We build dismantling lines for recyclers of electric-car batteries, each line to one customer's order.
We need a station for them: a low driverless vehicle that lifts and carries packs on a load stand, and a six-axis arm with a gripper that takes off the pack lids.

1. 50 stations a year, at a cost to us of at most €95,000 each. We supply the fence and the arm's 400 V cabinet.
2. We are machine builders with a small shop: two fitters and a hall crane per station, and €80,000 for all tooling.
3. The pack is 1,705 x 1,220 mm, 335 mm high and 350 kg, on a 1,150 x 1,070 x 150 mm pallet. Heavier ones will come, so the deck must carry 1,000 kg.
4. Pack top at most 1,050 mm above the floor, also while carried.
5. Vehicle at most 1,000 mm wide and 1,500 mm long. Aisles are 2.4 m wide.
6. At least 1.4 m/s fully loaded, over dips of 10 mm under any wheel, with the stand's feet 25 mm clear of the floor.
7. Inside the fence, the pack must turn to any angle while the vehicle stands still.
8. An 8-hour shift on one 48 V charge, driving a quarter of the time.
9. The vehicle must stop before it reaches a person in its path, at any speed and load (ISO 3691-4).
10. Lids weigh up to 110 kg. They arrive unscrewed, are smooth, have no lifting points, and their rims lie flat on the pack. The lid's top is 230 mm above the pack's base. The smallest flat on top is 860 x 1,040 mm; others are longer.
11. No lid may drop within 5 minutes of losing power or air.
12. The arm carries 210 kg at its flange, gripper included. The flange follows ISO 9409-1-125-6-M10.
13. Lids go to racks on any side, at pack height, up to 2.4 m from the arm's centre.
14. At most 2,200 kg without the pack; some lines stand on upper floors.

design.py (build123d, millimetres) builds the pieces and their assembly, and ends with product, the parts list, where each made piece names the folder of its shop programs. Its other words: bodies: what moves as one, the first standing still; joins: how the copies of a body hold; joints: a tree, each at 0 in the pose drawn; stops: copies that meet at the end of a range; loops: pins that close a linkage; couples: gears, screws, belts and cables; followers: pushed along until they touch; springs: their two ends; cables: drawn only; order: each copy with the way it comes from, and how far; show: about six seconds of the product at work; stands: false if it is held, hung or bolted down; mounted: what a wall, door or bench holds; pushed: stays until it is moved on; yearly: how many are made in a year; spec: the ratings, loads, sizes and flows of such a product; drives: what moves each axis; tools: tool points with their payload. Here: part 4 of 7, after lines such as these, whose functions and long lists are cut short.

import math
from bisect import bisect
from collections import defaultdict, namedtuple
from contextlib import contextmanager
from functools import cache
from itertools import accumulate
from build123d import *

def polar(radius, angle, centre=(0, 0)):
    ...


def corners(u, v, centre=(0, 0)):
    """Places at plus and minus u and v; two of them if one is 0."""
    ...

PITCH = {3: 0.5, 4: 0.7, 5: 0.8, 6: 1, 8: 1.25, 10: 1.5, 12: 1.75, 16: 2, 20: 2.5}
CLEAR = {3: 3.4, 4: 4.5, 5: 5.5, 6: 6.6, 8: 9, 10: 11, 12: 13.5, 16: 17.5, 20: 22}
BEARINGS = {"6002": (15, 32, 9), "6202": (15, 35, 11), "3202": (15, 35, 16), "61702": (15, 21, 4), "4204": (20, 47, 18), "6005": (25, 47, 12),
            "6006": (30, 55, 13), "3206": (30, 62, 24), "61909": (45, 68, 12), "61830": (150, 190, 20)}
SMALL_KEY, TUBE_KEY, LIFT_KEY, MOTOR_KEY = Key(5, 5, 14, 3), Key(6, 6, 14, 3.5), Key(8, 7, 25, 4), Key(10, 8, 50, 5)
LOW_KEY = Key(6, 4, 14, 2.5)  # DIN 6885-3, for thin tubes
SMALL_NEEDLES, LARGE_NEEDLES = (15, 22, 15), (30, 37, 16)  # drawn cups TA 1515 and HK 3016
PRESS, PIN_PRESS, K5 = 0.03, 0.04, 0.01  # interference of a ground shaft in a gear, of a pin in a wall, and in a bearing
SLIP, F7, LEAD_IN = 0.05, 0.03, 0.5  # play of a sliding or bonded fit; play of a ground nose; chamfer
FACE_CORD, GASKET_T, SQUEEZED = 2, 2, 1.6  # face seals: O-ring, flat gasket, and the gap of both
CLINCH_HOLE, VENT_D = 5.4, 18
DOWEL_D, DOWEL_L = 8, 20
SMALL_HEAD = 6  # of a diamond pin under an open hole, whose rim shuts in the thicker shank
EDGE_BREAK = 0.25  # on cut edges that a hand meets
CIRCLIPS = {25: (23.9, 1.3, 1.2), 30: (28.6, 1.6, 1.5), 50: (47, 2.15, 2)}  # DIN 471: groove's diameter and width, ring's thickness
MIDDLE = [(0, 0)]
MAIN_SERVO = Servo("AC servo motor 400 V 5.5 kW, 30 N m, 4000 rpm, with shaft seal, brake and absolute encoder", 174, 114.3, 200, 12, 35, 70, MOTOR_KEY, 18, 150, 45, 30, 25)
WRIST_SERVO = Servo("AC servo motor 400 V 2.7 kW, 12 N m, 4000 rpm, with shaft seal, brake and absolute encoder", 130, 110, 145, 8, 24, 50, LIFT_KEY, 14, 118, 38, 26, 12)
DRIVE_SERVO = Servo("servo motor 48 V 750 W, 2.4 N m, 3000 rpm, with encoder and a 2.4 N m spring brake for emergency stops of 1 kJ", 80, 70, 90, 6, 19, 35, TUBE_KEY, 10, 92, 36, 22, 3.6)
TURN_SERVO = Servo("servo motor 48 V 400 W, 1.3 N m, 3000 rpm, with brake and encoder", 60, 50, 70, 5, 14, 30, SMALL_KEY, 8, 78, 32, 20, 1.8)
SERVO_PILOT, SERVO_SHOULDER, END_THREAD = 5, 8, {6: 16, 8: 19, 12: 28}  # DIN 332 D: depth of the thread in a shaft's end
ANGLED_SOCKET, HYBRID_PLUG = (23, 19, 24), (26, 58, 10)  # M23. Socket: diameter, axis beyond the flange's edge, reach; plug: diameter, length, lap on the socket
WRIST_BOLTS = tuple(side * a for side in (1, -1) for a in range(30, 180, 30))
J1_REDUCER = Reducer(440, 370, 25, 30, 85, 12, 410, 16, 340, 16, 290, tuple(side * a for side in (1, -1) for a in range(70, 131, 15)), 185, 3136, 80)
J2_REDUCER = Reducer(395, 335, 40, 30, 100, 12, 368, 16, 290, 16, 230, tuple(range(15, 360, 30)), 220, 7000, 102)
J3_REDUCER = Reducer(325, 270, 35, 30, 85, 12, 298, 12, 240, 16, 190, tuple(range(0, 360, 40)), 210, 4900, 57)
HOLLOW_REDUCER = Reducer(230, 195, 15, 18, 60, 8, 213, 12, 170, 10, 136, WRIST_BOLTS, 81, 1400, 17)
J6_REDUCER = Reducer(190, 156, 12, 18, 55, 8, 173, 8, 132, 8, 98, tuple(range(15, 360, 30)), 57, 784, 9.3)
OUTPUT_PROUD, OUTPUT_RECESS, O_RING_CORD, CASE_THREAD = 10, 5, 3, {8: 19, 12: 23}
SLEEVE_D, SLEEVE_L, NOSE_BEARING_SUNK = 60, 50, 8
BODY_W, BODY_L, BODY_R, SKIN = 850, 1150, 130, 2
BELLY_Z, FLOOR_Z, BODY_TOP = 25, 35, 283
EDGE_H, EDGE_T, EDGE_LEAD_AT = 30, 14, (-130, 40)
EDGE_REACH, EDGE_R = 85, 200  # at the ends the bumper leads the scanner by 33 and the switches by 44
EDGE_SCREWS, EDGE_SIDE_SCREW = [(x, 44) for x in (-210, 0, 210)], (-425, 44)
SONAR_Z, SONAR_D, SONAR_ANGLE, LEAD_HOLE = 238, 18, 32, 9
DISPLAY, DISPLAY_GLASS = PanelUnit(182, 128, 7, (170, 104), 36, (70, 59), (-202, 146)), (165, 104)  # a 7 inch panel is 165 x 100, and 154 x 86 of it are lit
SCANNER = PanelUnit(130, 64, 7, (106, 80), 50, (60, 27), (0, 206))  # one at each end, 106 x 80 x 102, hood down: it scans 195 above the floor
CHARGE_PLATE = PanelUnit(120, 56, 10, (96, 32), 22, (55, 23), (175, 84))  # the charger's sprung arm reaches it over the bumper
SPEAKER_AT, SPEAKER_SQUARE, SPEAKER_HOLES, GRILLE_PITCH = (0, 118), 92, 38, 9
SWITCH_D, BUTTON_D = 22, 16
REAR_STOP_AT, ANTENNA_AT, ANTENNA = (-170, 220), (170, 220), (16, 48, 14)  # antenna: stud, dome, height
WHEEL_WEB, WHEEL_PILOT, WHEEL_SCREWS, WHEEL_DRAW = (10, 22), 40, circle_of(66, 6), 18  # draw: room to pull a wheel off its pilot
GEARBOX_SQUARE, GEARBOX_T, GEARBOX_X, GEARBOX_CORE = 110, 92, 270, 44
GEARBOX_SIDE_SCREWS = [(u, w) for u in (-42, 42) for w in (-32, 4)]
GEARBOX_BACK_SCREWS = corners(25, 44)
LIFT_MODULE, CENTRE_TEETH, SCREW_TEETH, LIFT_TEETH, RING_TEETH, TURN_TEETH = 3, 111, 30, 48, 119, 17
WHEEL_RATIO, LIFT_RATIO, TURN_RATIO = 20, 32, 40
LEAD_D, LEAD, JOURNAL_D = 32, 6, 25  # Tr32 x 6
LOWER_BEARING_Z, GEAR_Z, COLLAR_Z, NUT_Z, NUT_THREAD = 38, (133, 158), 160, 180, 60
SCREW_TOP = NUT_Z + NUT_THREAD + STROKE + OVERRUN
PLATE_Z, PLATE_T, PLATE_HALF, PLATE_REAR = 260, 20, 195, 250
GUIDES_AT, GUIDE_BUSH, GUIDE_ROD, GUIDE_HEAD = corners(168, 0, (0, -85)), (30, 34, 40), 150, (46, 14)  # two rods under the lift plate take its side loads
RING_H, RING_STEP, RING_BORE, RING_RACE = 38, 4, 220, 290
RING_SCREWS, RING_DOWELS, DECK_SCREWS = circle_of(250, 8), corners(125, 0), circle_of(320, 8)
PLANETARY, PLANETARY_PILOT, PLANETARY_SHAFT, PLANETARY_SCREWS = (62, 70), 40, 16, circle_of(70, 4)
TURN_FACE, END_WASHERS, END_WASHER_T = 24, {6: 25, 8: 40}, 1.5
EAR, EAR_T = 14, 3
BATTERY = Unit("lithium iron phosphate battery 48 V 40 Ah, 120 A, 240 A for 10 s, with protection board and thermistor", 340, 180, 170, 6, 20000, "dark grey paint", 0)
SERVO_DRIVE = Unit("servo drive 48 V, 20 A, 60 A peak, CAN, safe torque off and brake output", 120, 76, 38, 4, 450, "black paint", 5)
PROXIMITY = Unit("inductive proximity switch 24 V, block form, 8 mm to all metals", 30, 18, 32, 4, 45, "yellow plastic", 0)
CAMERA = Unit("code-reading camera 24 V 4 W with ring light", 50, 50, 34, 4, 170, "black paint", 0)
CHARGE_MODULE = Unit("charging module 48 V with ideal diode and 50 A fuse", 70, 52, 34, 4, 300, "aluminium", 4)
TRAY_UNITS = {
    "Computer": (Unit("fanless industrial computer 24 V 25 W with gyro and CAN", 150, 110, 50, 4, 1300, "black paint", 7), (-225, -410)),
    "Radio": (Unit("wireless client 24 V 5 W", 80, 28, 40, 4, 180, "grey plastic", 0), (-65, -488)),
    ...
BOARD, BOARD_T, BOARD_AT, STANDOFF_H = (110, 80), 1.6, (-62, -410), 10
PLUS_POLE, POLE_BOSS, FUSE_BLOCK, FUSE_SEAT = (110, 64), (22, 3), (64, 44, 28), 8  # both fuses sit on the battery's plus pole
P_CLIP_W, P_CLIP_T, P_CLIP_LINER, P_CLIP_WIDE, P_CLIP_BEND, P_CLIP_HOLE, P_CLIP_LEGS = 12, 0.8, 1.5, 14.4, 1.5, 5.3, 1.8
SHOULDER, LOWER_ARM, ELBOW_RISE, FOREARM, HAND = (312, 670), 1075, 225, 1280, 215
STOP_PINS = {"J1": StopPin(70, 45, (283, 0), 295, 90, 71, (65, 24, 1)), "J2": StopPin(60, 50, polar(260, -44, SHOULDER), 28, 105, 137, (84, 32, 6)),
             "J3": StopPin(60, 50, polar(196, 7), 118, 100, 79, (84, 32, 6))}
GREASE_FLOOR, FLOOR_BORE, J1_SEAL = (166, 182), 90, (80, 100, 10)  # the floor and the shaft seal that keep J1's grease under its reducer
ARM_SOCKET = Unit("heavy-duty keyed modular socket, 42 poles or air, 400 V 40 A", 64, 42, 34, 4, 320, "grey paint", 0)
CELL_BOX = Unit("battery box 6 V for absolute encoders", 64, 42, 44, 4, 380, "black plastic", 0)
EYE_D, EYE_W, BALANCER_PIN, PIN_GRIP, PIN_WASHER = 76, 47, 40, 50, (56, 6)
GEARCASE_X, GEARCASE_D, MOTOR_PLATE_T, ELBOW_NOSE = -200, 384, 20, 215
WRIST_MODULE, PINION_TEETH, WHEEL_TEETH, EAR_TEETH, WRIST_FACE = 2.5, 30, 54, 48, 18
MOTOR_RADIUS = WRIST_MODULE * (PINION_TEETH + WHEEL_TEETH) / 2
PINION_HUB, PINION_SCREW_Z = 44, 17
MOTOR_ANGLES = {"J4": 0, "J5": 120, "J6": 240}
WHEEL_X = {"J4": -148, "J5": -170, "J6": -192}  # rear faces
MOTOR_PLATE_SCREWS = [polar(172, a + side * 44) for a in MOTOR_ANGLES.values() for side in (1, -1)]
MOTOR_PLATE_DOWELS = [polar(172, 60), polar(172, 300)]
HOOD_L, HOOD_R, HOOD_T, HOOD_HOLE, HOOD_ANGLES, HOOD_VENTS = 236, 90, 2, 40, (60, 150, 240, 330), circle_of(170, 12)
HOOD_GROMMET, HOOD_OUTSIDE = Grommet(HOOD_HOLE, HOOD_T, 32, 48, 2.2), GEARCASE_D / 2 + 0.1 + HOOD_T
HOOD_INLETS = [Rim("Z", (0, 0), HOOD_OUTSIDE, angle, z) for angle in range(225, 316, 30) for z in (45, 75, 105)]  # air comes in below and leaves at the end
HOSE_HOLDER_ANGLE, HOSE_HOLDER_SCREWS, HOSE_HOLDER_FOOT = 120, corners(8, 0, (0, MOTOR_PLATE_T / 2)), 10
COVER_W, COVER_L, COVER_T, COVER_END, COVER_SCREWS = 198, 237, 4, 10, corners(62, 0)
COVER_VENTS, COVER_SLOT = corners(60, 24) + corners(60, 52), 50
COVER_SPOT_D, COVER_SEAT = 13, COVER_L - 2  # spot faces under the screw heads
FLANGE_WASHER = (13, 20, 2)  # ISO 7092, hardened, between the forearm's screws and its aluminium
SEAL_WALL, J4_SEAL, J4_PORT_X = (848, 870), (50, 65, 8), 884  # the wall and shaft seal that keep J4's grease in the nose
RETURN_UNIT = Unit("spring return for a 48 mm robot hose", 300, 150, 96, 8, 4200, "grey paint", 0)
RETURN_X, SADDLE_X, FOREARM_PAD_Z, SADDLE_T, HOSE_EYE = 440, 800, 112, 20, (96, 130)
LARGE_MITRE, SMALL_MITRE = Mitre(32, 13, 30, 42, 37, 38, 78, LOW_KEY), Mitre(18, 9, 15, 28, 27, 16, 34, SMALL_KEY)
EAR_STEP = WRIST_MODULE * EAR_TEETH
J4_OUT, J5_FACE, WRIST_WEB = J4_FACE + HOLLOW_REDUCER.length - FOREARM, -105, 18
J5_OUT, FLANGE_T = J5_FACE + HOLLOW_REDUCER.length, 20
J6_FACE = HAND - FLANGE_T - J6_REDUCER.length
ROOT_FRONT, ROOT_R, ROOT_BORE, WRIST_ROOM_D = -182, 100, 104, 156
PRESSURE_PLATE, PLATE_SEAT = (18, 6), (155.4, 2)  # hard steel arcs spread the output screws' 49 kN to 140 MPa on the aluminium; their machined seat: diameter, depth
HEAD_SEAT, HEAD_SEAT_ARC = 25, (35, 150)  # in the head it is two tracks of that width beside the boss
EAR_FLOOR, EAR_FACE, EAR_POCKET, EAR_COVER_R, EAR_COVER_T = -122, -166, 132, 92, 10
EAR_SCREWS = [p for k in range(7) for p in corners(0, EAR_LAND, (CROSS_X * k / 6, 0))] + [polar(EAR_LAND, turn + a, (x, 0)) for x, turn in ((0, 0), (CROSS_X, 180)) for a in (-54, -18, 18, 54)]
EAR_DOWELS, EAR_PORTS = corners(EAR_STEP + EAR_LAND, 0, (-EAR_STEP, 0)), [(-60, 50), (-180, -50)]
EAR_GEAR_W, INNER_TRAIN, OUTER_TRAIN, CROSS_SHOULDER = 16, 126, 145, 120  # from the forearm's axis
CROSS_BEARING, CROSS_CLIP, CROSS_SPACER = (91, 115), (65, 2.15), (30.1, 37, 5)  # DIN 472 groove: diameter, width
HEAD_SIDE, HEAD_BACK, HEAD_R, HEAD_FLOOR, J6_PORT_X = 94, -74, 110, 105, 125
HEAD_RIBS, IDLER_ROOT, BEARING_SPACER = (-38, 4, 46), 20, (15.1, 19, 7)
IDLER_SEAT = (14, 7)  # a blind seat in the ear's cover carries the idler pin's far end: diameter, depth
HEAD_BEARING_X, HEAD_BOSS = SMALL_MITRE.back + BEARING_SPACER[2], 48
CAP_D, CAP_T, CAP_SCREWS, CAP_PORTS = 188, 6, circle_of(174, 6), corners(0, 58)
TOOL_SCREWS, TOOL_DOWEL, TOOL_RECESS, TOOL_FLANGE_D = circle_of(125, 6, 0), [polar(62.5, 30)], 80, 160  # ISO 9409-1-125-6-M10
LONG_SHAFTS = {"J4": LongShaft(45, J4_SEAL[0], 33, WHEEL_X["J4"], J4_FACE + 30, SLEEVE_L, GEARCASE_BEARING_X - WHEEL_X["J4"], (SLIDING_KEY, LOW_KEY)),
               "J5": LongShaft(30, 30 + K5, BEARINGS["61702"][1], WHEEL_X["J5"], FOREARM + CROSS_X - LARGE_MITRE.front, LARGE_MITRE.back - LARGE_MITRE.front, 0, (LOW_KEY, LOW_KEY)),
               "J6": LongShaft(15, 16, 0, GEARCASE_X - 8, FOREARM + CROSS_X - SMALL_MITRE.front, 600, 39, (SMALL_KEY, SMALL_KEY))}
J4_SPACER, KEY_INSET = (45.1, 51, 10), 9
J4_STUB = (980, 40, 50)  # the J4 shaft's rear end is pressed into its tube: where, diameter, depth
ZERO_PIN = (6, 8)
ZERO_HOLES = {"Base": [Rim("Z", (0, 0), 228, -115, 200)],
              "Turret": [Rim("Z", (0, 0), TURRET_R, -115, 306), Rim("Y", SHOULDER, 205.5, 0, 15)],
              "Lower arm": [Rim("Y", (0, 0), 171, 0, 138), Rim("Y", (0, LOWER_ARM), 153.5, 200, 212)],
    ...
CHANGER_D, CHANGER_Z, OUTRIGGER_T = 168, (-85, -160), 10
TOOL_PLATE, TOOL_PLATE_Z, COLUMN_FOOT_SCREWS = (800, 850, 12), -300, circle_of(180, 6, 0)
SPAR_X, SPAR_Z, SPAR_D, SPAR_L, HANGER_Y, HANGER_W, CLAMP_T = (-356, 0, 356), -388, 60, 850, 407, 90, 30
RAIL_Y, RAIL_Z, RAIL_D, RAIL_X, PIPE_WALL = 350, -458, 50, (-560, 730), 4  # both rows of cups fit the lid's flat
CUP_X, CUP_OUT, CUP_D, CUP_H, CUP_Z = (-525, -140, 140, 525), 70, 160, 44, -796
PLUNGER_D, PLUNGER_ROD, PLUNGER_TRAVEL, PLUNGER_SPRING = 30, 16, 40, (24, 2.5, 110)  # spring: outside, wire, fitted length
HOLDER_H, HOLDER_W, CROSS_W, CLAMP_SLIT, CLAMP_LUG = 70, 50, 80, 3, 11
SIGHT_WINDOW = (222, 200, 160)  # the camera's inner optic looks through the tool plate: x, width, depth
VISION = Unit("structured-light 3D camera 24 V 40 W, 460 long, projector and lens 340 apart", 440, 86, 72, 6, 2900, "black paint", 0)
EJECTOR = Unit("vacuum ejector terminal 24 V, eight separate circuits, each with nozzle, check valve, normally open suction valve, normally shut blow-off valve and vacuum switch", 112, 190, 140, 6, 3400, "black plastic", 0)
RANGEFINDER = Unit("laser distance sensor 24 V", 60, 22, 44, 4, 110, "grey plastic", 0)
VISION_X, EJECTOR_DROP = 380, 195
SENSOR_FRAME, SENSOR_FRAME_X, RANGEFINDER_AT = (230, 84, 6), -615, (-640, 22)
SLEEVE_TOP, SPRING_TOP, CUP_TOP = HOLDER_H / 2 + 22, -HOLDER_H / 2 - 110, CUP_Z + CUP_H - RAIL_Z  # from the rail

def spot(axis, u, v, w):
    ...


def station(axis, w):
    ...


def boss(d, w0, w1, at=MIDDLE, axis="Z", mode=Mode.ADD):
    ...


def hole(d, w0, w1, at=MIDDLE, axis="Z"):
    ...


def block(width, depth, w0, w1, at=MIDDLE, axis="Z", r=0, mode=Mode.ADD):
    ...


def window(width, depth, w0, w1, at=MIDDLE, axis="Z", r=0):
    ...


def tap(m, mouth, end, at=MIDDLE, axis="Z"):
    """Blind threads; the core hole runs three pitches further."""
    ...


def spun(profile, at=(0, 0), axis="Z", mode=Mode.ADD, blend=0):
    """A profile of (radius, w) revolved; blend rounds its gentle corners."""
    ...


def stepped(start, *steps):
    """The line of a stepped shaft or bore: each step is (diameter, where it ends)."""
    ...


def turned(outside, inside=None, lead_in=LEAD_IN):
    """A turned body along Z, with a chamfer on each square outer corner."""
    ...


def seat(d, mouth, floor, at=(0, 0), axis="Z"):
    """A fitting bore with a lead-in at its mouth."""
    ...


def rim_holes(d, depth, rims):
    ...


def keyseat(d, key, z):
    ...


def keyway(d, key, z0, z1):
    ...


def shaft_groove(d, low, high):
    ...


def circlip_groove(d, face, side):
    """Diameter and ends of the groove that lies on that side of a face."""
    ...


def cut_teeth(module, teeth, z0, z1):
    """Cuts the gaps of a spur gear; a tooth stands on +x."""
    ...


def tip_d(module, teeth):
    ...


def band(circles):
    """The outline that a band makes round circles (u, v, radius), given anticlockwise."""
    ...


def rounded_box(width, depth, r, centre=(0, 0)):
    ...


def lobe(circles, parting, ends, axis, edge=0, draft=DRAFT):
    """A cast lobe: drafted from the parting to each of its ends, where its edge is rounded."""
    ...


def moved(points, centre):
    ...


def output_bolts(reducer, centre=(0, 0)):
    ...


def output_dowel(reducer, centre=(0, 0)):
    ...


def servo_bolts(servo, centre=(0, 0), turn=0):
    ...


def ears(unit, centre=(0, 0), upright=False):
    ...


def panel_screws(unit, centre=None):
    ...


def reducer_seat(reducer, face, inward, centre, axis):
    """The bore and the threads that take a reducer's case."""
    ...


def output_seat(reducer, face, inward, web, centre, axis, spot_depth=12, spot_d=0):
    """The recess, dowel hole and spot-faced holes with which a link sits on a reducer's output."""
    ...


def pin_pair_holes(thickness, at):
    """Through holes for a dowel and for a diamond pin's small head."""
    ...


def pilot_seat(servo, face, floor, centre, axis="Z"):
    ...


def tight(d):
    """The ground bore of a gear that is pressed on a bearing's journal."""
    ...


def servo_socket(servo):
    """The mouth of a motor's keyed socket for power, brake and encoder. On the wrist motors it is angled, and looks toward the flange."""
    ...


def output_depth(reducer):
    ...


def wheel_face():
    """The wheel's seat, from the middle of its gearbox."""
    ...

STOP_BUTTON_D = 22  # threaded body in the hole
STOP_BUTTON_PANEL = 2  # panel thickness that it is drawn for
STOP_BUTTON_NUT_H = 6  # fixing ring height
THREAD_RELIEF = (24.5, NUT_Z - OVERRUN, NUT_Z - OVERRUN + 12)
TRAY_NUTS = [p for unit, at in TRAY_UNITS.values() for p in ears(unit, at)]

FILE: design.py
@cache
def wrist_head_form():
    with BuildPart() as form:
        spun([(0, HEAD_BACK), (HEAD_R, HEAD_BACK), (HEAD_R, HEAD_BACK + 30), (HEAD_R - 8, HEAD_BACK + 50), (HEAD_R - 8, HEAD_SIDE - 8), (CAP_D / 2 + 1, HEAD_SIDE), (0, HEAD_SIDE)], axis="Y", blend=6)
        spun([(0, 0), (70, 0), (90, 70), (92, 108), (101, 118), (101, J6_FACE), (0, J6_FACE)], axis="X", blend=12)
        for y in HEAD_RIBS:
            with BuildPart():
                with BuildSketch(station("Y", y)):
                    add(band([(0, 0, HEAD_R + 2), (108, -58, 20), (108, 58, 20)]))
                extrude(amount=10, both=True)
                with BuildSketch(Plane.YZ):
                    Polygon((y - 7, 0), (y, -280), (y + 7, 0), (y, 280), align=None)
                extrude(amount=HAND, both=True, mode=Mode.INTERSECT)
        hole(HOLLOW_REDUCER.od + 6, HEAD_BACK - 40, HEAD_BACK, axis="Y")
    return form.part


@cache
def wrist_head_room():
    with BuildPart() as room:
        boss(WRIST_ROOM_D, J5_OUT + WRIST_WEB + PLATE_SEAT[1], HEAD_SIDE + 50, axis="Y")
        boss(60, HEAD_BACK - 60, J5_OUT + WRIST_WEB + PLATE_SEAT[1], axis="Y")
        with BuildSketch(station("X", HEAD_BEARING_X - 4)):  # the boss that carries the J6 input's bearing close to its mitre
            with Locations((-HEAD_BOSS / 2, 0)):
                SlotCenterToCenter(HEAD_BOSS, HEAD_BOSS)
        extrude(amount=WRIST_ROOM_D / 2, mode=Mode.SUBTRACT)
    return room.part


def make_wrist_head():
    with BuildPart() as head:
        add(wrist_head_form())
        add(wrist_head_room(), mode=Mode.SUBTRACT)
        hole(HOLLOW_REDUCER.body + 5, HEAD_BACK, J5_OUT - OUTPUT_RECESS, axis="Y")
        output_seat(HOLLOW_REDUCER, J5_OUT, 1, WRIST_WEB, (0, 0), "Y", spot_d=PRESSURE_PLATE[0] + 1)
        with BuildSketch(station("Y", J5_OUT + WRIST_WEB)):
            first, last = HEAD_SEAT_ARC
            for start in (first, -last):
                SlotArc(CenterArc((0, 0), (PLATE_SEAT[0] - HEAD_SEAT) / 2, start, last - first), HEAD_SEAT)
        extrude(amount=-PLATE_SEAT[1], mode=Mode.SUBTRACT)
        reducer_seat(J6_REDUCER, J6_FACE, -1, (0, 0), "X")
        hole(110, J6_FACE, HEAD_FLOOR, axis="X")
        seat(BEARINGS["3202"][1], HEAD_FLOOR, HEAD_BEARING_X, axis="X")
        hole(30, HEAD_BEARING_X, HEAD_BEARING_X - 5, axis="X")
        hole(10, -HEAD_R, HEAD_R, [(J6_PORT_X, 0)], "Y")
        rim_holes(*ZERO_PIN, ZERO_HOLES["Wrist head"])
        tap(5, HEAD_SIDE, HEAD_SIDE - 12, CAP_SCREWS, "Y")
    return head.part


# ================================================================ arm: plates, covers and pins
def rim_screws():
    """Size and place of the screws that hold hood and hose holder on the motor plate's rim."""
    screws = [(5, angle, (0, MOTOR_PLATE_T / 2)) for angle in HOOD_ANGLES] + [(6, HOSE_HOLDER_ANGLE, at) for at in HOSE_HOLDER_SCREWS]
    return [(m, Rot(0, 0, angle) * Pos(GEARCASE_D / 2, *at) * Rot(0, 90, 0)) for m, angle, at in screws]


def make_motor_plate():
    """z = 0 lies on the elbow; the motors stand on top."""
    with BuildPart() as plate:
        boss(GEARCASE_D, 0, MOTOR_PLATE_T)
        for angle in MOTOR_ANGLES.values():
            pilot_seat(WRIST_SERVO, MOTOR_PLATE_T, 0, polar(MOTOR_RADIUS, angle))
            hole(WRIST_SERVO.bolt, 0, MOTOR_PLATE_T, servo_bolts(WRIST_SERVO, polar(MOTOR_RADIUS, angle), angle))
        seat(BEARINGS["6002"][1], 0, BEARINGS["6002"][2])
        hole(27, 0, BEARINGS["6002"][2] + 2)
        hole(CLEAR[10], 0, MOTOR_PLATE_T, MOTOR_PLATE_SCREWS)
        pin_pair_holes(MOTOR_PLATE_T, MOTOR_PLATE_DOWELS)
        for m, place in rim_screws():
            with Locations(place):
                Cylinder(m / 2, 20, mode=Mode.SUBTRACT)
                Cylinder((m - PITCH[m]) / 2, 20 + 6 * PITCH[m], mode=Mode.SUBTRACT)
    return plate.part


def make_motor_hood():
    inside = HOOD_OUTSIDE - HOOD_T
    with BuildPart() as hood:
        boss(2 * (inside + HOOD_T), 0, HOOD_L + HOOD_T)
        fillet(hood.edges().sort_by(Axis.Z)[-1], HOOD_R + HOOD_T)
        offset(amount=-HOOD_T, openings=hood.faces().sort_by(Axis.Z)[0])
        chamfer(hood.faces().sort_by(Axis.Z)[0].edges(), EDGE_BREAK)
        hole(HOOD_HOLE, HOOD_L, HOOD_L + HOOD_T)
        hole(VENT_D, HOOD_L, HOOD_L + HOOD_T, HOOD_VENTS)
        rim_holes(VENT_D, 2 * HOOD_T, HOOD_INLETS)
        for m, place in rim_screws():
            with Locations(place):
                Cylinder(CLEAR[m] / 2, 10, mode=Mode.SUBTRACT)
    return hood.part


def cover_lobe(inside=False):
    """The motor cover's outside or its room; z = 0 is the motor's flange face. The wall thickens toward the closed end, which feeds it."""
    wall = COVER_T * inside
    with BuildPart(mode=Mode.PRIVATE) as shape:
        lobe(rounded_box(COVER_W - 2 * wall, COVER_W - 2 * wall, 30 - wall), 1, [COVER_L - COVER_END * inside], "Z", 18 - wall, 2.2 if inside else 1.1)
    return shape.part


def cover_slot():
    """Open to the rim, at the back: the cover slides on over the plugged motor, and air comes in"""
    with BuildPart(mode=Mode.PRIVATE) as slot:
        block(COVER_SLOT, COVER_SLOT - 2 * servo_socket(MAIN_SERVO).Z, COVER_W / 2 - 20, COVER_W, axis="Y", r=COVER_SLOT / 2 - 5)
    return slot.part


def make_cover_spacer():
    with BuildPart() as spacer:
        boss(12, MAIN_SERVO.stator + MAIN_SERVO.brake, COVER_L - COVER_END)
        hole(CLEAR[6], 0, COVER_L)
    return spacer.part


def make_motor_cover():
    with BuildPart() as cover:
        add(cover_lobe())
        add(cover_lobe(inside=True), mode=Mode.SUBTRACT)
        hole(CLEAR[6], COVER_L - COVER_END, COVER_L, COVER_SCREWS)
        hole(COVER_SPOT_D, COVER_SEAT, COVER_L, COVER_SCREWS)
        hole(VENT_D, COVER_L - COVER_END, COVER_L, COVER_VENTS)
        add(cover_slot(), mode=Mode.SUBTRACT)
    return cover.part


def make_balancer_pin():
    with BuildPart() as pin:
        turned(stepped(-PIN_GRIP, (BALANCER_PIN + PIN_PRESS, 0), (BALANCER_PIN + 5 - SLIP, EYE_W + 1), (58, EYE_W + 9)))
        tap(10, -PIN_GRIP, 24 - PIN_GRIP)
    return pin.part


def make_pin_washer():
    with BuildPart() as washer:
        boss(PIN_WASHER[0], 0, PIN_WASHER[1])
        hole(CLEAR[10], 0, PIN_WASHER[1])
    return washer.part


@cache
def make_pressure_plate():
    angles = [angle for angle in WRIST_BOLTS if angle > 0]
    with BuildPart() as plate:
        with BuildSketch():
            SlotArc(CenterArc((0, 0), HOLLOW_REDUCER.out_circle / 2, angles[0], angles[-1] - angles[0]), PRESSURE_PLATE[0])
        extrude(amount=PRESSURE_PLATE[1])
        hole(CLEAR[10], 0, PRESSURE_PLATE[1], output_bolts(HOLLOW_REDUCER)[:len(angles)])
    return plate.part


def make_wrist_cap():
    with BuildPart() as cap:
        turned([(CAP_D / 2, 0), (CAP_D / 2, CAP_T), (78, CAP_T), (70, CAP_T + 4)])
        hole(CLEAR[5], 0, CAP_T, CAP_SCREWS)
        hole(10, 0, CAP_T + 4, CAP_PORTS)
    return cap.part


def make_ear_cover():
    """Dowelled and screwed on metal to metal, it closes the ear to a box."""
    with BuildPart() as cover:
        with BuildSketch():
            with Locations((-EAR_STEP, 0)):
                SlotCenterToCenter(2 * EAR_STEP, 2 * EAR_COVER_R)
        extrude(amount=EAR_COVER_T)
        hole(CLEAR[8], 0, EAR_COVER_T, EAR_SCREWS)
        pin_pair_holes(EAR_COVER_T, EAR_DOWELS)
        seat(IDLER_SEAT[0], 0, IDLER_SEAT[1], (-EAR_STEP, 0))
        hole(10, 0, EAR_COVER_T, EAR_PORTS)
    return cover.part


def make_cap_gasket():
    with BuildPart() as gasket:
        boss(CAP_D, 0, GASKET_T)
        hole(WRIST_ROOM_D + 2, 0, GASKET_T)
        hole(CLEAR[5], 0, GASKET_T, CAP_SCREWS)
    return gasket.part


def make_tool_flange():
    with BuildPart() as flange:
        turned(stepped(-OUTPUT_RECESS, (TOOL_FLANGE_D, FLANGE_T)), stepped(-OUTPUT_RECESS, (J6_REDUCER.out + SLIP, 0), (40, FLANGE_T - 8), (TOOL_RECESS, FLANGE_T)))
        hole(CLEAR[8], 0, FLANGE_T, output_bolts(J6_REDUCER))
        hole(14, FLANGE_T - 9, FLANGE_T, output_bolts(J6_REDUCER))
        hole(DOWEL_D, 0, FLANGE_T, output_dowel(J6_REDUCER))
        tap(10, FLANGE_T, FLANGE_T - 12.5, TOOL_SCREWS)
        hole(10, FLANGE_T, FLANGE_T - 10, TOOL_DOWEL)
        hole(9.8, FLANGE_T, FLANGE_T - 11, TOOL_DOWEL)
        rim_holes(*ZERO_PIN, ZERO_HOLES["Tool flange"])
    return flange.part


def make_hose_saddle():
    """An arch over the forearm with an eye for the hose; x is across the arm, y up from its axis."""
    with BuildPart() as saddle:
        with BuildSketch():
            add(band([(-86, 30, 30), (86, 30, 30), (*HOSE_EYE, 46), (-60, 92, 36)]))
            with Locations((-22, FOREARM_PAD_Z + 66)):
                Rectangle(140, 100, mode=Mode.SUBTRACT)
            Circle(92, mode=Mode.SUBTRACT)
            Rectangle(74, 2 * FOREARM_PAD_Z, mode=Mode.SUBTRACT)
            with Locations(HOSE_EYE):
                Circle(30, mode=Mode.SUBTRACT)
        extrude(amount=SADDLE_T)
        hole(CLEAR[8], FOREARM_PAD_Z, FOREARM_PAD_Z + 16, corners(18, 0, (0, SADDLE_T / 2)), "Y")
    return saddle.part


# ================================================================ arm: wrist gearing
def spur_gear(module, teeth, face, bore, key, hub=None):
    """face: (z0, z1) of the teeth; hub: (diameter, z0, z1)."""
    hub_d, low, high = hub or (0, *face)
    steps = [(hub_d, face[0])] * (low < face[0]) + [(tip_d(module, teeth), face[1])] + [(hub_d, high)] * (high > face[1])
    with BuildPart() as gear:
        turned(stepped(low, *steps), stepped(low, (bore, high)))
        cut_teeth(module, teeth, *face)
        keyway(bore, key, low, high)
    return gear.part


def pinion_face(axis):
    """Where a wrist pinion's teeth lie, from its motor's flange."""
    rear = WHEEL_X[axis] - GEARCASE_X + MOTOR_PLATE_T
    return rear, rear + WRIST_FACE


def wrist_pinion(axis):
    with BuildPart() as pinion:
        add(spur_gear(WRIST_MODULE, PINION_TEETH, pinion_face(axis), WRIST_SERVO.shaft, WRIST_SERVO.key, (PINION_HUB, SERVO_SHOULDER, pinion_face(axis)[1])))
        hole(6, -PINION_HUB, 0, [(0, PINION_SCREW_Z)], "X")
    return pinion.part


def make_j4_pinion():
    return wrist_pinion("J4")


def make_j5_pinion():
    return wrist_pinion("J5")


def make_j6_pinion():
    return wrist_pinion("J6")


def wrist_wheel(axis):
    return spur_gear(WRIST_MODULE, WHEEL_TEETH, (0, WRIST_FACE), tight(LONG_SHAFTS[axis].d), LONG_SHAFTS[axis].keys[1])


def make_j4_gear():
    return wrist_wheel("J4")


def make_j5_gear():
    return wrist_wheel("J5")


def make_j6_gear():
    return wrist_wheel("J6")


def long_shaft_keys(axis):
    """The middles of both keys, from the shaft's front end."""
    size = LONG_SHAFTS[axis]
    return KEY_INSET + (size.keys[0].length - SMALL_KEY.length) / 2, size.front - WHEEL_X[axis] - WRIST_FACE / 2


def long_shaft(axis):
    """z = 0 is the front end; z runs back to the elbow. The J5 shaft is cut from honed tube.
    J5's gear, and J6's gear, spacer and bearing, are pressed on until the ram meets the shaft's end."""
    size = LONG_SHAFTS[axis]
    length = size.front - size.rear
    with BuildPart() as shaft:
        turned(stepped(0, (size.d - F7, size.nose), (size.body, length - size.journal), *[(size.d + K5, length)] * bool(size.journal)), lead_in=0.3)
        if size.bore:
            hole(size.bore, 0, length)
            hole(SMALL_NEEDLES[1], 0, SMALL_NEEDLES[2])
        for key_size, z in zip(size.keys, long_shaft_keys(axis)):
            keyseat(size.d, key_size, z)
    return shaft.part


def make_j4_shaft():
    size, (joint, d, deep) = LONG_SHAFTS["J4"], J4_STUB
    with BuildPart() as shaft:
        turned(stepped(0, (size.d - F7, size.nose), (size.body, joint)), stepped(0, (size.bore, joint - deep - 1), (d, joint)))
        keyseat(size.d, size.keys[0], long_shaft_keys("J4")[0])
    return shaft.part


def make_j4_stub():
    size, (joint, d, deep) = LONG_SHAFTS["J4"], J4_STUB
    end, (_, cup, cup_length) = size.front - size.rear, LARGE_NEEDLES
    with BuildPart() as stub:
        turned(stepped(joint - deep, (d + PIN_PRESS, joint), (size.body, end - size.journal), (size.d + K5, end)), stepped(joint - deep, (size.bore, end - cup_length), (cup, end)))
        keyseat(size.d, size.keys[1], long_shaft_keys("J4")[1])
    return stub.part


def make_j5_shaft():
    return long_shaft("J5")


def make_j6_shaft():
    return long_shaft("J6")


# The shafts of the wrist's ear, the gears on them and the idlers' pin have z = 0 on the forearm's axis, and z runs out into the ear.
QUILL_END, SPINDLE_END = INNER_TRAIN + EAR_GEAR_W, OUTER_TRAIN + EAR_GEAR_W
CROSS_QUILL_KEYS = [(30, LOW_KEY, LARGE_MITRE.front + 25), (30, LOW_KEY, QUILL_END - 11)]
INPUT_QUILL_KEYS = [(45, TUBE_KEY, CROSS_SHOULDER - 25), (30, LOW_KEY, QUILL_END - 11)]
SPINDLE_KEYS = [(15, SMALL_MITRE.front + KEY_INSET), (15, SPINDLE_END - KEY_INSET)]
NOSE_BEARING = (NOSE_BEARING_SUNK - J5_OUT, NOSE_BEARING_SUNK - J5_OUT + BEARINGS["6006"][2])
QUILL_GROOVE, QUILL_SHOULDER = circlip_groove(30, NOSE_BEARING[0], -1), 37


def quill(steps, keys, grooves=()):
    with BuildPart() as shaft:
        turned(stepped(LARGE_MITRE.front, *steps, (30 + K5, QUILL_END)), stepped(LARGE_MITRE.front, (SMALL_NEEDLES[1], QUILL_END)))
        for size in keys:
            keyseat(*size)
        for groove in grooves:
            shaft_groove(*groove)
    return shaft.part


def make_cross_quill():
    return quill([(30 - SLIP, LARGE_MITRE.back), (QUILL_SHOULDER, CROSS_BEARING[0])], CROSS_QUILL_KEYS)


def make_input_quill():
    """Its shoulder and a circlip shut the nose bearing's inner ring in, and so set the mesh of the mitres in the head."""
    return quill([(30 + K5, NOSE_BEARING[1]), (QUILL_SHOULDER, NOSE_BEARING[1] + 4), (45 - SLIP, CROSS_SHOULDER)], INPUT_QUILL_KEYS, [QUILL_GROOVE])


def make_cross_spindle():
    """Its needle tracks are under size: the gear that is pressed on a quill closes the cup beneath it."""
    with BuildPart() as spindle:
        turned(stepped(SMALL_MITRE.front, (15 - F7, QUILL_END), (15 + K5, SPINDLE_END)), lead_in=0.3)
        for d, z in SPINDLE_KEYS:
            keyseat(d, SMALL_KEY, z)
    return spindle.part


def make_quill_gear():
    return spur_gear(WRIST_MODULE, EAR_TEETH, (INNER_TRAIN, QUILL_END), tight(30), LOW_KEY, (41, CROSS_SHOULDER, QUILL_END))


def make_spindle_gear():
    return spur_gear(WRIST_MODULE, EAR_TEETH, (OUTER_TRAIN, SPINDLE_END), tight(15), SMALL_KEY, (27, QUILL_END + 0.3, SPINDLE_END))


def make_idler_gear():
    _, outside, width = BEARINGS["6202"]
    with BuildPart() as gear:
        turned(stepped(0, (tip_d(WRIST_MODULE, EAR_TEETH), EAR_GEAR_W)), stepped(0, (30, EAR_GEAR_W - width - 2), (outside, EAR_GEAR_W)))
        cut_teeth(WRIST_MODULE, EAR_TEETH, 0, EAR_GEAR_W)
    return gear.part


def make_idler_pin():
    with BuildPart() as pin:
        turned(stepped(1 - J5_FACE, (IDLER_ROOT + PIN_PRESS, -EAR_FLOOR), (IDLER_ROOT + 6, INNER_TRAIN - 1), (BEARING_SPACER[1], INNER_TRAIN + 3), (15 + K5, SPINDLE_END - 1),
                       (IDLER_SEAT[0] - F7, IDLER_SEAT[1] - EAR_FACE - LEAD_IN)))
    return pin.part

# ================================================================ gripper
def make_outrigger():
    with BuildPart() as plate:
        boss(CHANGER_D + 24, 0, OUTRIGGER_T)
        end = VISION_X + VISION.width / 2 + EAR + 4
        block(end, VISION.depth + 14, 0, OUTRIGGER_T, [(end / 2, 0)], r=10)
        window(VISION.width - 50, 50, 0, OUTRIGGER_T, [(VISION_X, 0)], r=12)
        hole(80, 0, OUTRIGGER_T)
        hole(CLEAR[10], 0, OUTRIGGER_T, TOOL_SCREWS)
        hole(6, 0, OUTRIGGER_T, ears(VISION, (VISION_X, 0)))
    return plate.part


COLUMN_HEAD = CHANGER_Z[1] - OUTRIGGER_T


def make_tool_column():
    with BuildPart() as column:
        turned(stepped(TOOL_PLATE_Z, (204, TOOL_PLATE_Z + 34), (CHANGER_D + 4, COLUMN_HEAD)), stepped(TOOL_PLATE_Z, (152, COLUMN_HEAD - 15), (80, COLUMN_HEAD)), 1)
        hole(CLEAR[10], COLUMN_HEAD - 15, COLUMN_HEAD, TOOL_SCREWS)
        tap(10, TOOL_PLATE_Z, TOOL_PLATE_Z + 21, COLUMN_FOOT_SCREWS)
    return column.part


HANGERS_AT = [(x, side * HANGER_Y) for x in SPAR_X for side in (-1, 1)]
HANGER_SCREWS = corners(HANGER_W / 2 - 15, 0)
EJECTOR_AT = (0, -190)


def make_tool_plate():
    width, depth, thickness = TOOL_PLATE
    with BuildPart() as plate:
        block(width, depth, 0, thickness, r=16)
        window(230, 220, 0, thickness, corners(205, 235), r=40)
        window(*SIGHT_WINDOW[1:], 0, thickness, [(SIGHT_WINDOW[0], 0)], r=20)
        hole(152, 0, thickness)
        hole(CLEAR[10], 0, thickness, COLUMN_FOOT_SCREWS)
        hole(CLEAR[8], 0, thickness, [p for at in HANGERS_AT for p in moved(HANGER_SCREWS, at)] + ears(EJECTOR, EJECTOR_AT))
    return plate.part


def pinch(d, half_width, side=-1, centre=0, axis="X"):
    """Slits the bore at y = centre toward that side of y; a screw along the axis draws the slit shut."""
    ordered = lambda y, across: (y, across) if axis == "X" else (across, y)
    window(*ordered(clamp_reach(d), 2 * HOLDER_H), -CLAMP_SLIT / 2, CLAMP_SLIT / 2, [ordered(centre + side * clamp_reach(d) / 2, 0)], axis)
    screw = [ordered(centre + side * (d / 2 + CLAMP_LUG), 0)]
    hole(CLEAR[8], 0, half_width, screw, axis)
    tap(8, 0, -20, screw, axis)


def clamp_reach(d):
    return d / 2 + 2 * CLAMP_LUG


@cache
def make_tube_hanger():
    """The spar is the z axis; +y is up."""
    top, low = TOOL_PLATE_Z - TOOL_PLATE[2] - SPAR_Z, -clamp_reach(SPAR_D)
    with BuildPart() as hanger:
        block(HANGER_W, top - low, -CLAMP_T / 2, CLAMP_T / 2, [(0, (top + low) / 2)])
        seat(SPAR_D, CLAMP_T / 2, -CLAMP_T / 2)
        pinch(SPAR_D, HANGER_W / 2)
        tap(8, top, top - 20, HANGER_SCREWS, "Y")
    return hanger.part


@cache
def make_cross_clamp():
    """The spar is the z axis; the rail runs along x below it."""
    drop, top = RAIL_Z - SPAR_Z, clamp_reach(SPAR_D)
    low = drop - clamp_reach(RAIL_D)
    with BuildPart() as clamp:
        block(CROSS_W, top - low, -HOLDER_H / 2, HOLDER_H / 2, [(0, (top + low) / 2)])
        seat(SPAR_D, HOLDER_H / 2, -HOLDER_H / 2)
        seat(RAIL_D, CROSS_W / 2, -CROSS_W / 2, (drop, 0), "X")
        pinch(SPAR_D, CROSS_W / 2, side=1)
        pinch(RAIL_D, HOLDER_H / 2, centre=drop, axis="Z")
    return clamp.part


@cache
def make_cup_holder():
    """The rail is the z axis; the plunger stands along x, at +y."""
    far, low = CUP_OUT + PLUNGER_D / 2 + 12, -clamp_reach(RAIL_D)
    with BuildPart() as holder:
        block(HOLDER_H, far - low, -HOLDER_W / 2, HOLDER_W / 2, [(0, (far + low) / 2)])
        seat(RAIL_D, HOLDER_W / 2, -HOLDER_W / 2)
        seat(PLUNGER_D + 0.5, HOLDER_H / 2, -HOLDER_H / 2, (CUP_OUT, 0), "X")
        pinch(RAIL_D, HOLDER_H / 2)
        tap(5, far, far - 8, corners(22, 0), "Y")
    return holder.part


def pipe(d, low, high):
    with BuildPart() as tube:
        boss(d, low, high)
        hole(d - 2 * PIPE_WALL, low, high)
        chamfer(tube.edges().filter_by(GeomType.CIRCLE), EDGE_BREAK)
    return tube.part


@cache
def make_spar():
    return pipe(SPAR_D, -SPAR_L / 2, SPAR_L / 2)


@cache
def make_rail():
    return pipe(RAIL_D, *RAIL_X)


@cache
def make_ejector_post():
    with BuildPart() as post:
        boss(25, -EJECTOR_DROP, 0)
        tap(8, 0, -20)
        tap(6, -EJECTOR_DROP, 16 - EJECTOR_DROP)
    return post.part


@cache
def make_plunger_spring():
    outside, wire, length = PLUNGER_SPRING
    with BuildPart() as spring:
        boss(outside, 0, length)
        hole(outside - 2 * wire, 0, length)
    return spring.part


def make_sensor_frame():
    width, height, thickness = SENSOR_FRAME
    with BuildPart() as frame:
        block(width, height, 0, thickness, [(SENSOR_FRAME_X, 0)], r=12)
        window(130, 30, 0, thickness, [(SENSOR_FRAME_X - 24, -13)], r=8)
        hole(CLEAR[5], 0, thickness, corners(0, 22, (CUP_X[0], 0)))
        hole(4, 0, thickness, ears(RANGEFINDER, RANGEFINDER_AT))
    return frame.part


# ================================================================ the parts list
PIECES = {}
YELLOW, GREEN, BLACK = "#e9bb16 paint", "#1f8f30 paint", "#17181b paint"
S235, ALUMINIUM = "mild steel S235", "aluminium 6061-T6"


def made(material, finish, *names):
    for name in names:
        PIECES[name] = {"folder": name.lower().replace(" ", "_"), "material": material, "finish": finish}


def bought(name, label, finish=None, grams=None, material="steel", threads=None, **words):
    PIECES[name] = {"bought": label, **words}
    if finish:
        PIECES[name] |= {"finish": finish, "material": material, "grams": round(grams, 1)}
    if threads:
        PIECES[name]["threads"] = threads
    return name


def thread(m, w0, w1, at=MIDDLE, axis="Z", male=False, pitch=None):
    return [{"male": male, "d": m, "pitch": pitch or PITCH[m], "from": spot(axis, *p, w0), "to": spot(axis, *p, w1)} for p in at]


def end_thread(m, end):
    return thread(m, end, end - END_THREAD[m])


made("structural steel S355", BLACK, "Belly plate", "Deck")
made(S235, BLACK, "Frame wall", "Bulkhead", "Post", "Side rocker", "End beam", "Castor pad", "Gearbox pad", "Lift plate", "Socket plate", "Cable shelf", "Harness rail")
made(S235, "zinc steel", "Pivot seat", "Pin washer", "Wheel hub", "Screw housing", "Guide block")
made("structural steel S355", "zinc steel", "Stop washer", "Stop plate")
made("steel C45", "blackened steel", "Pivot pin", "Lift screw", "Centre gear", "Locating pin", "Tool flange", "Centre tube")
made("wear steel 450 HB", "blackened steel", "Pressure plate")
made("phosphor bronze", "bronze", "Lift nut")
made("steel DC01", GREEN, "Near shell", "Far shell", "Side panel", "Hatch")
made("steel DC01", BLACK, "Top cover", "Lift skirt")
made("steel DC01", "#c8281e paint", "Switch plate")
made("aluminium 5052-H32", "aluminium", "Tray", "Camera bridge")
made("rubber NBR", "black rubber", "Deck pad", "Cap gasket")
made("acetal (POM)", "black plastic", "Guard tube")
made("alloy steel 42CrMo4", "blackened steel", "Stop dog", *(f"{axis} stop pin" for axis in STOP_PINS))
made("acrylic", "clear", "Deck window")
made("FR4", "green plastic", "Interface board")
made(S235, "#2f9a45 paint", "Leg", "Leg cap", "Long beam", "Side beam", "Bearer", "Stand gusset", "Pallet guide")
made("aluminium 6063-T6", "aluminium", "Guide profile", "Spar", "Rail")
made(ALUMINIUM, "aluminium", "Camera column", "Profile pad", "Profile post", "Hose saddle", "Outrigger", "Tool column", "Tool plate", "Tube hanger", "Cross clamp", "Cup holder", "Ejector post", "Sensor frame", "Motor plate")
made(S235, "#34353a paint", "Riser floor plate", "Riser top plate", "Riser wall", "Riser rib")
made("ductile iron", "#34353a paint", "Base")
made("ductile iron", YELLOW, "Turret", "Lower arm", "Elbow")
made("aluminium A356", YELLOW, "Forearm", "Wrist housing", "Wrist head", "Motor cover")
made(ALUMINIUM, YELLOW, "Wrist cap", "Ear cover")
made("aluminium 1050-H14", YELLOW, "Motor hood")
made("alloy steel 42CrMo4", "bright steel", "Balancer pin", "Guide rod", "Cross quill", "Input quill", "Cross spindle", "Idler pin", "J4 stub", *(f"{axis} shaft" for axis in MOTOR_ANGLES))
made("case-hardening steel 16MnCr5", "bright steel", "Quill gear", "Spindle gear", "Idler gear", "Screw gear", "Lift pinion", "Turntable pinion", *(f"{axis} {kind}" for axis in MOTOR_ANGLES for kind in ("pinion", "gear")))
made("stainless steel 304", "bright steel", "Plunger spring")
PIECES["Lift screw"]["threads"] = thread(LEAD_D, THREAD_RELIEF[2], SCREW_TOP, male=True, pitch=LEAD)
PIECES["Lift nut"]["threads"] = thread(LEAD_D, NUT_Z, NUT_Z + NUT_THREAD, pitch=LEAD)

SERVOS = {"Main motor": MAIN_SERVO, "Wrist motor": WRIST_SERVO, "Drive motor": DRIVE_SERVO, "Turntable motor": TURN_SERVO}
for title, size in SERVOS.items():
    brake_end = -size.stator - size.brake
    bought(f"{title} stator", size.label, BLACK, 600 * size.kg)
    bought(f"{title} rotor", size.label, "bright steel", 230 * size.kg, threads=end_thread(12, size.reach) if size is MAIN_SERVO else None)
    bought(f"{title} brake", size.label, BLACK, 150 * size.kg, threads=thread(6, brake_end, brake_end + 14, COVER_SCREWS) if size is MAIN_SERVO else None)
    bought(f"{title} encoder", size.label, "#c0281e plastic" if size.kg > 10 else "black plastic", 20 * size.kg, "PA6-GF30")
mouth = servo_socket(WRIST_SERVO)
PIECES["Wrist motor brake"]["threads"] = thread(ANGLED_SOCKET[0], mouth.Z, mouth.Z - HYBRID_PLUG[2], [(0, mouth.Y)], male=True, pitch=1)
bought("Hybrid plug", "keyed hybrid servo plug M23, 630 V 30 A, power, brake and encoder", "nickel", 95, "zinc", thread(ANGLED_SOCKET[0], 0, -HYBRID_PLUG[2], pitch=1))

REDUCERS = {"J1 reducer": J1_REDUCER, "J2 reducer": J2_REDUCER, "J3 reducer": J3_REDUCER, "Wrist reducer": HOLLOW_REDUCER, "J6 reducer": J6_REDUCER}
for (title, size), input_grams in zip(REDUCERS.items(), (940, 1820, 1330, 340, 190)):
    label = f"cycloidal reducer {size.od}, {size.ratio} to 1, {size.rated} N m, with main bearings and lip seal"
    bought(f"{title} case", label, "blackened steel", 280 * size.kg)
    bought(f"{title} output", label, "blackened steel", 700 * size.kg, threads=thread(size.out_bolt, size.length, size.length - output_depth(size), output_bolts(size)))
    bought(f"{title} input", label, "bright steel", input_grams)

for title, ratio in (("Wheel gearbox", WHEEL_RATIO), ("Lift gearbox", LIFT_RATIO)):
    label, half = f"right-angle hypoid gearbox {ratio} to 1, 120 N m, with clamp hub, taper roller output bearings and lip seal", GEARBOX_SQUARE / 2
    bought(f"{title} case", label, "dark grey paint", 3600, threads=thread(6, half, half - 14, servo_bolts(DRIVE_SERVO), "Y") + thread(8, half, half - 14, GEARBOX_SIDE_SCREWS, "X")
           + thread(8, -half, 14 - half, GEARBOX_SIDE_SCREWS, "X") + thread(8, -GEARBOX_T / 2, 12 - GEARBOX_T / 2, GEARBOX_BACK_SCREWS))
    bought(f"{title} output", label, "bright steel", 1500 if ratio == WHEEL_RATIO else 850, threads=thread(8, wheel_face(), wheel_face() - 15, WHEEL_SCREWS) if ratio == WHEEL_RATIO
           else end_thread(8, GEAR_Z[1] - FLOOR_Z - GEARBOX_T / 2))
    bought(f"{title} input", label, "bright steel", 150)
label = f"planetary gearbox 62, {TURN_RATIO} to 1, 50 N m, 90 N m peak, with clamp hub"
bought("Planetary case", label, "dark grey paint", 1000, threads=thread(6, 0, -14, PLANETARY_SCREWS) + thread(5, -PLANETARY[1], 12 - PLANETARY[1], servo_bolts(TURN_SERVO)))
bought("Planetary output", label, "bright steel", 380, threads=end_thread(6, PLATE_T + RING_STEP + TURN_FACE))
bought("Planetary input", label, "bright steel", 90)
label = f"sealed four-point slewing bearing {RING_BORE}, module {LIFT_MODULE}, {RING_TEETH} teeth"
bought("Slewing inner ring", label, "blackened steel", 6500)
bought("Slewing outer ring", label, "blackened steel", 8000, threads=thread(8, RING_H, RING_H - 18, DECK_SCREWS))
for title, size, grams in (("Large mitre", LARGE_MITRE, 480), ("Small mitre", SMALL_MITRE, 90)):
    bought(title, f"case-hardened ground mitre gear, module {WRIST_MODULE}, {size.teeth} teeth, bore {size.bore} H7", "ground steel", grams)
label = "gas spring balancer, pulling, 22 kN, stroke 250, with spherical plain bearings in its eyes"
bought("Balancer barrel", label, YELLOW, 22000)
bought("Balancer rod", label, "chrome", 8000)
label = "twin-wheel swivel castor 75, plate 100 x 100, polyurethane, 400 kg"
bought("Castor plate", label, "zinc steel", 620)
bought("Castor fork", label, "zinc steel", 900)
bought("Castor wheel", label, "#d9621c plastic", 300, "TPU")
bought("Tyre", "bonded polyurethane tyre 200 x 50, 600 kg", "#d9621c plastic", 680, "rubber")
bought("Buffer", "rubber buffer 30 x 30, M8 stud", "black rubber", 40, "rubber", thread(8, 0, -10, male=True))
bought("Circlip", "external circlip DIN 471 25 x 1.2", "blackened steel", 2, "spring steel", flexible=True)
for size, grams in ((30, 3.3), (50, 10)):
    bought(f"Circlip {size}", f"external circlip DIN 471 {size} x {CIRCLIPS[size][2]}", "blackened steel", grams, "spring steel", flexible=True)
bought("Flange washer", "hardened washer ISO 7092, {} x {} x {}, 300 HV".format(*FLANGE_WASHER), "blackened steel", 3)
bought("Shim", "shim ring 25 x 31.5 x 1", "bright steel", 2)
bought("Cover spacer", "spacer sleeve 12 x 6.6 x 32", "zinc steel", 19)
bought("Anchor", "bonded floor anchor M20 with nut and washer", "zinc steel", 220)
bought("Standoff", "hexagon standoff M3 x 10, male and female", "brass", 2, "brass", thread(3, 0, -6, male=True) + thread(3, STANDOFF_H, STANDOFF_H - 7))
bought("Bore circlip", "internal circlip DIN 472 62 x 2", "blackened steel", 11, "spring steel", flexible=True)
bought("Set screw M6x10", "ISO4026 M6x10")
bought("Clinch nut", "CLINCH M4")
bought("Bearing spacer", "spacer sleeve 15 x 19 x 7", "bright steel", 6)
bought("Quill spacer", "spacer sleeve 30 x 37 x 5", "bright steel", 14)
bought("J4 spacer", "spacer sleeve 45 x 51 x 10", "bright steel", 35)
bought("Thrust bearing", "needle thrust bearing AXK 1528 with two washers, 15 x 28 x 4", "ground steel", 11, "bearing steel 100Cr6")
for series, size, grams in (("TA", SMALL_NEEDLES, 16), ("HK", LARGE_NEEDLES, 30)):
    bought(f"Needle bearing {size[0]}", "drawn cup needle roller bearing {3} {0}{2}, {0} x {1} x {2}".format(*size, series), "ground steel", grams, "bearing steel 100Cr6")
bought("Bush 30", "wrapped bush {} x {} x {}, bronze and PTFE".format(*GUIDE_BUSH), "bronze", 60)
bought("Shaft seal", "radial shaft seal DIN 3760 A {} x {} x {}".format(*J4_SEAL), "black rubber", 14, "rubber FKM")
bought("J1 seal", "radial shaft seal DIN 3760 A {} x {} x {}".format(*J1_SEAL), "black rubber", 38, "rubber NBR")
label = "polyurethane buffer sleeve 84 x 50 x 32, cast on a steel bush"
bought("Stop buffer", label, "black rubber", 120, "rubber")
bought("Buffer bush", label, "zinc steel", 100)
bought("J1 buffer", "polyurethane buffer sleeve 65 x 45 x 24", "black rubber", 50, "rubber")
bought("Cable clamp", "split clamp with rubber insert for a 54 mm cable bundle", "black plastic", 240, "PA6-GF30")
bought("Blanking plug", "ribbed blanking plug for a 30 mm hole", "black plastic", 4, "polyethylene")
bought("Tube plug", "ribbed end plug for tube dia. 50 x 2.5-4.5", "light grey plastic", 12, "polyethylene")
bought("Earth lug", "bare ring terminal 10 mm2, M8", "tin", 3.4, "copper")
bought("Hose holder", "holder for a 48 mm robot hose", "black plastic", 70, "PA6-GF30")
for size, outside in END_WASHERS.items():
    bought(f"Large washer M{size}", f"penny washer M{size}, {outside} x {END_WASHER_T}", "zinc steel", outside ** 2 / 115)
bought("Slot nut", "slot nut 8, M8", "zinc steel", 10, threads=thread(8, -3, 4))
UNITS = {"Battery": BATTERY, "Charging module": CHARGE_MODULE, "Servo drive": SERVO_DRIVE, "Proximity switch": PROXIMITY, "Code camera": CAMERA, "Arm socket": ARM_SOCKET, "Encoder cell box": CELL_BOX,
         "Hose return": RETURN_UNIT, "Vision camera": VISION, "Ejector": EJECTOR, "Rangefinder": RANGEFINDER} | {name: unit for name, (unit, _) in TRAY_UNITS.items()}
for title, size in UNITS.items():
    bought(title, size.label, size.finish, size.grams, "PA6-GF30" if "plastic" in size.finish else "aluminium")
PIECES["Battery"]["threads"] = thread(8, BATTERY.height + POLE_BOSS[1], BATTERY.height + POLE_BOSS[1] - 15, [PLUS_POLE])
bought("Fuse", "battery terminal fuse block M8, 80 V: a 100 A slow fuse and a 50 A fuse, 2 kA breaking", "black plastic", 150, "PA6-GF30")
for size, band_grams, liner_grams in ((8, 4.9, 0.9), (10, 5.4, 1.1)):
    label = f"P-clip {size} mm, band {P_CLIP_W} wide, rubber-lined steel, M5"
    bought(f"P-clip {size}", label, "zinc steel", band_grams, "zinc steel")
    bought(f"P-clip {size} liner", label, "black rubber", liner_grams, "rubber", flexible=True)
label = "touch display 7 inch, 24 V 6 W, with M4 brass inserts"
bought("Display", label, "dark grey plastic", 480, "PC-ABS", thread(4, 0, 6.4, panel_screws(DISPLAY, (0, 0))))
bought("Display glass", label, "#2f6fe8 plastic", 60, "glass")
label = "safety laser scanner 24 V 4 W, PL d, 180 degrees, 3 m, switched fields, with M4 brass inserts"
bought("Scanner", label, "light grey plastic", 680, "aluminium", thread(4, 0, 6.4, panel_screws(SCANNER, (0, 0))))
bought("Scanner window", label, "#9aa5a8 plastic", 35, "PC")
bought("Charging plate", "charging contact block 48 V 40 A, two copper pads, with M4 brass inserts", "black plastic", 300, "PA6-GF30", thread(4, 0, 6.4, panel_screws(CHARGE_PLATE, (0, 0))))
bought("Speaker", "speaker 8 ohm 5 W, frame 92", "black paint", 220, threads=thread(4, 0, -6, corners(SPEAKER_HOLES, SPEAKER_HOLES)))
for title, d, label in (("Isolator", SWITCH_D, "battery master switch 48 V 150 A, 500 A for 10 s, 22 mm neck"), ("Push button", BUTTON_D, "piezo push button 16 mm, 24 V"), ("Sonar", SONAR_D, "ultrasonic sensor M18, 24 V"),
                        ("Antenna", ANTENNA[0], "dome antenna 2.4 and 5 GHz, M16 stud")):
    bought(title, label, "black plastic", 45, "PA6-GF30", thread(d, 0, -16, male=True, pitch=1))
    bought(f"{title} nut", label, "grey plastic", 4, "PA6-GF30", thread(d, 0, 6, pitch=1))
label = "emergency stop button 22 mm, 40 mm head, twist release, 2 NC"
bought("Stop button body", label, "black plastic", 14, "pa6", thread(STOP_BUTTON_D, -13, -0.5, male=True, pitch=1.5))
bought("Stop button head", label, "red plastic", 14, "pa6")
bought("Stop button nut", label, "grey plastic", 4, "pa6", thread(STOP_BUTTON_D, -STOP_BUTTON_PANEL - STOP_BUTTON_NUT_H, -STOP_BUTTON_PANEL, pitch=1.5))
bought("Stop button contacts", label, "grey plastic", 28, "pa6")
label = "taper roller bearing 32005, 25 x 47 x 15"
bought("Taper bearing outer ring", label, "ground steel", 36, "bearing steel 100Cr6")
bought("Taper bearing inner ring", label, "ground steel", 74, "bearing steel 100Cr6")
bought("Isolator knob", PIECES["Isolator"]["bought"], "#e8d9a8 plastic", 12, "PA6")
bought("Corner lamp", "self-adhesive LED strip lamp 24 V 2 W", "#59b8f5 plastic", 20, "PC")
bought("Safety edge", f"foam safety bumper {EDGE_H} x {EDGE_REACH} on a tapped steel back strip, two channels, trips at 5 mm and gives 50 more", "black rubber", 900, "rubber EPDM",
       thread(6, -BODY_L / 2, -BODY_L / 2 - 10, EDGE_SCREWS, "Y") + [t for side in (1, -1) for t in thread(6, side * BODY_W / 2, side * (BODY_W / 2 + 10), [EDGE_SIDE_SCREW], "X")])
label = "robot tool changer ISO 9409-1-125, 300 kg, with air and signal modules"
bought("Changer master", label, "aluminium", 5800, "aluminium")
bought("Changer plate", label, "aluminium", 3600, "aluminium", thread(10, CHANGER_Z[1], CHANGER_Z[1] + 22, TOOL_SCREWS))
bought("Plunger sleeve", "guide sleeve M30 for a suction cup plunger, with bushes", "aluminium", 330, "aluminium", thread(PLUNGER_D, 0, HOLDER_H / 2 + 22, male=True, pitch=1.5))
bought("Plunger rod", f"hollow plunger rod 16, stroke {PLUNGER_TRAVEL}", "chrome", 700, threads=thread(16, CUP_TOP, CUP_TOP - 12, male=True, pitch=1.5) + thread(12, SLEEVE_TOP, SLEEVE_TOP + 12, male=True, pitch=1))
bought("Plunger cap", "swivel elbow for 8 mm tube, M12 x 1 female", "nickel", 70, "brass", thread(12, SLEEVE_TOP, SLEEVE_TOP + 14, pitch=1))
bought("Plunger nut", "thin nut M30 x 1.5", "zinc steel", 55, threads=thread(PLUNGER_D, 0, 10, pitch=1.5))
bought("Suction cup", "bellows suction cup 160 mm, silicone, M16 x 1.5, 700 N", "#f0502d plastic", 480, "silicone", thread(16, 0, -12, pitch=1.5))
bought("Pallet", "plastic pallet 1150 x 1070", "#1c5c9c plastic", 18000, "HDPE", prop=True)
bought("Pack", "retired traction pack, the workpiece", "#2b2a33 paint", 350000, prop=True)


# ================================================================ putting it together
PLACES, BODIES, JOINS, JOINTS, COUPLES, STOPS, DRIVES, SPRINGS, CABLES = defaultdict(list), defaultdict(list, ground=[]), [], [], [], [], [], [], []
BENCHES = [[]]  # the order of assembly, and the groups that are being built aside
FLOOR = Location()
UP, DOWN = (0, 0, 1), (0, 0, -1)


def point(frame, x=0, y=0, z=0):
    return [round(v, 3) for v in (frame * Pos(x, y, z)).position]


def heading(frame, way):
    return [round(v, 6) for v in (frame * Pos(*way)).position - frame.position]


def facing(origin, z_dir, x_dir=None, turn=0):
    return Plane(origin, x_dir=x_dir, z_dir=z_dir).location * Rot(0, 0, turn)


def copy_of(name, place, body):
    PLACES[name].append(place)
    BODIES[body].append(f"{name}-{len(PLACES[name])}")
    return BODIES[body][-1]


def step(copies, frame, way, travel):
    """way: where the copies come from, or the straight moves from their place outward."""
    BENCHES[-1].append({"put": list(copies)} | ({"path": [heading(frame, move) for move in way]} if isinstance(way, list) else {"from": heading(frame, way), "travel": travel}))
    return copies


def put(name, place, body, way=UP, travel=300, frame=None):
    return step([copy_of(name, place, body)], frame or place, way, travel)[0]


@contextmanager
def group(name, frame=FLOOR, way=UP, travel=400):
    BENCHES.append([])
    yield
    steps = BENCHES.pop()
    BENCHES[-1].append({"group": name, "steps": steps})
    step([f"@{name}"], frame, way, travel)


def join(kind, first, *others):
    JOINS.extend([first, other, kind] for other in others)
    return first


def hinge(name, on, frame, axis=UP, **words):
    JOINTS.append({"name": name, "type": "hinge", "on": on, "moves": name, "at": point(frame), "axis": heading(frame, axis)} | words)


def slide(name, on, frame, axis, travel, stops, **words):
    JOINTS.append({"name": name, "type": "slide", "on": on, "moves": name, "at": point(frame), "axis": heading(frame, axis), "range": travel} | words)
    STOPS.extend({"joint": name, "at": end, "between": pair} for end, pair in zip(travel, stops))


def couple(follows, drive, ratio, follower, driver, **words):
    COUPLES.append({"follows": follows, "drive": drive, "ratio": ratio, "between": [follower, driver]} | words)


def meshed(turn, teeth, other_teeth, direction):
    """The angle of a spur gear that meshes, in that direction, with one that stands at turn."""
    return direction + 180 + 180 / other_teeth - (turn - direction) * teeth / other_teeth


def screws(m, length, frame, body, w, at, axis="Z", side=1, button=False, travel=None):
    """Screws whose heads bear at w and face that side of the axis. In metal they go in with thread locker, which also seals those of the grease rooms."""
    name = bought(f"{'Button' if button else 'Cap'} screw M{m}x{length}", f"{'ISO7380' if button else 'ISO4762'} M{m}x{length}")
    way = spot(axis, 0, 0, side)
    return step([copy_of(name, frame * facing(spot(axis, *p, w), way), body) for p in at], frame, way, travel or length + 15)


def dowel(frame, body, holder, w, at, d=DOWEL_D):
    """m6 in H7, drawn at its nominal size"""
    for p in at:
        join("press", put(bought(f"Dowel {d}", f"ISO2338 {d}x{DOWEL_L}"), frame * Pos(*p, w - DOWEL_L / 2), body, travel=40), holder)


def diamond_pin(frame, body, holder, w, at, centre=(0, 0), d=DOWEL_D, shank=DOWEL_D):
    """It clocks a piece that a spigot or a round dowel locates at centre, and leaves their distance free."""
    name = bought(f"Diamond pin {d}", f"hardened diamond locating pin {d} x {DOWEL_L}, shank {shank} p6", "ground steel", d * shank * DOWEL_L / 210)
    turn = math.degrees(math.atan2(at[1] - centre[1], at[0] - centre[0]))
    join("press", put(name, frame * Pos(*at, w - DOWEL_L / 2) * Rot(0, 0, turn), body, travel=40), holder)


def pin_pair(frame, body, holder, w, at):
    dowel(frame, body, holder, w, at[:1])
    diamond_pin(frame, body, holder, w, at[1], at[0], SMALL_HEAD)
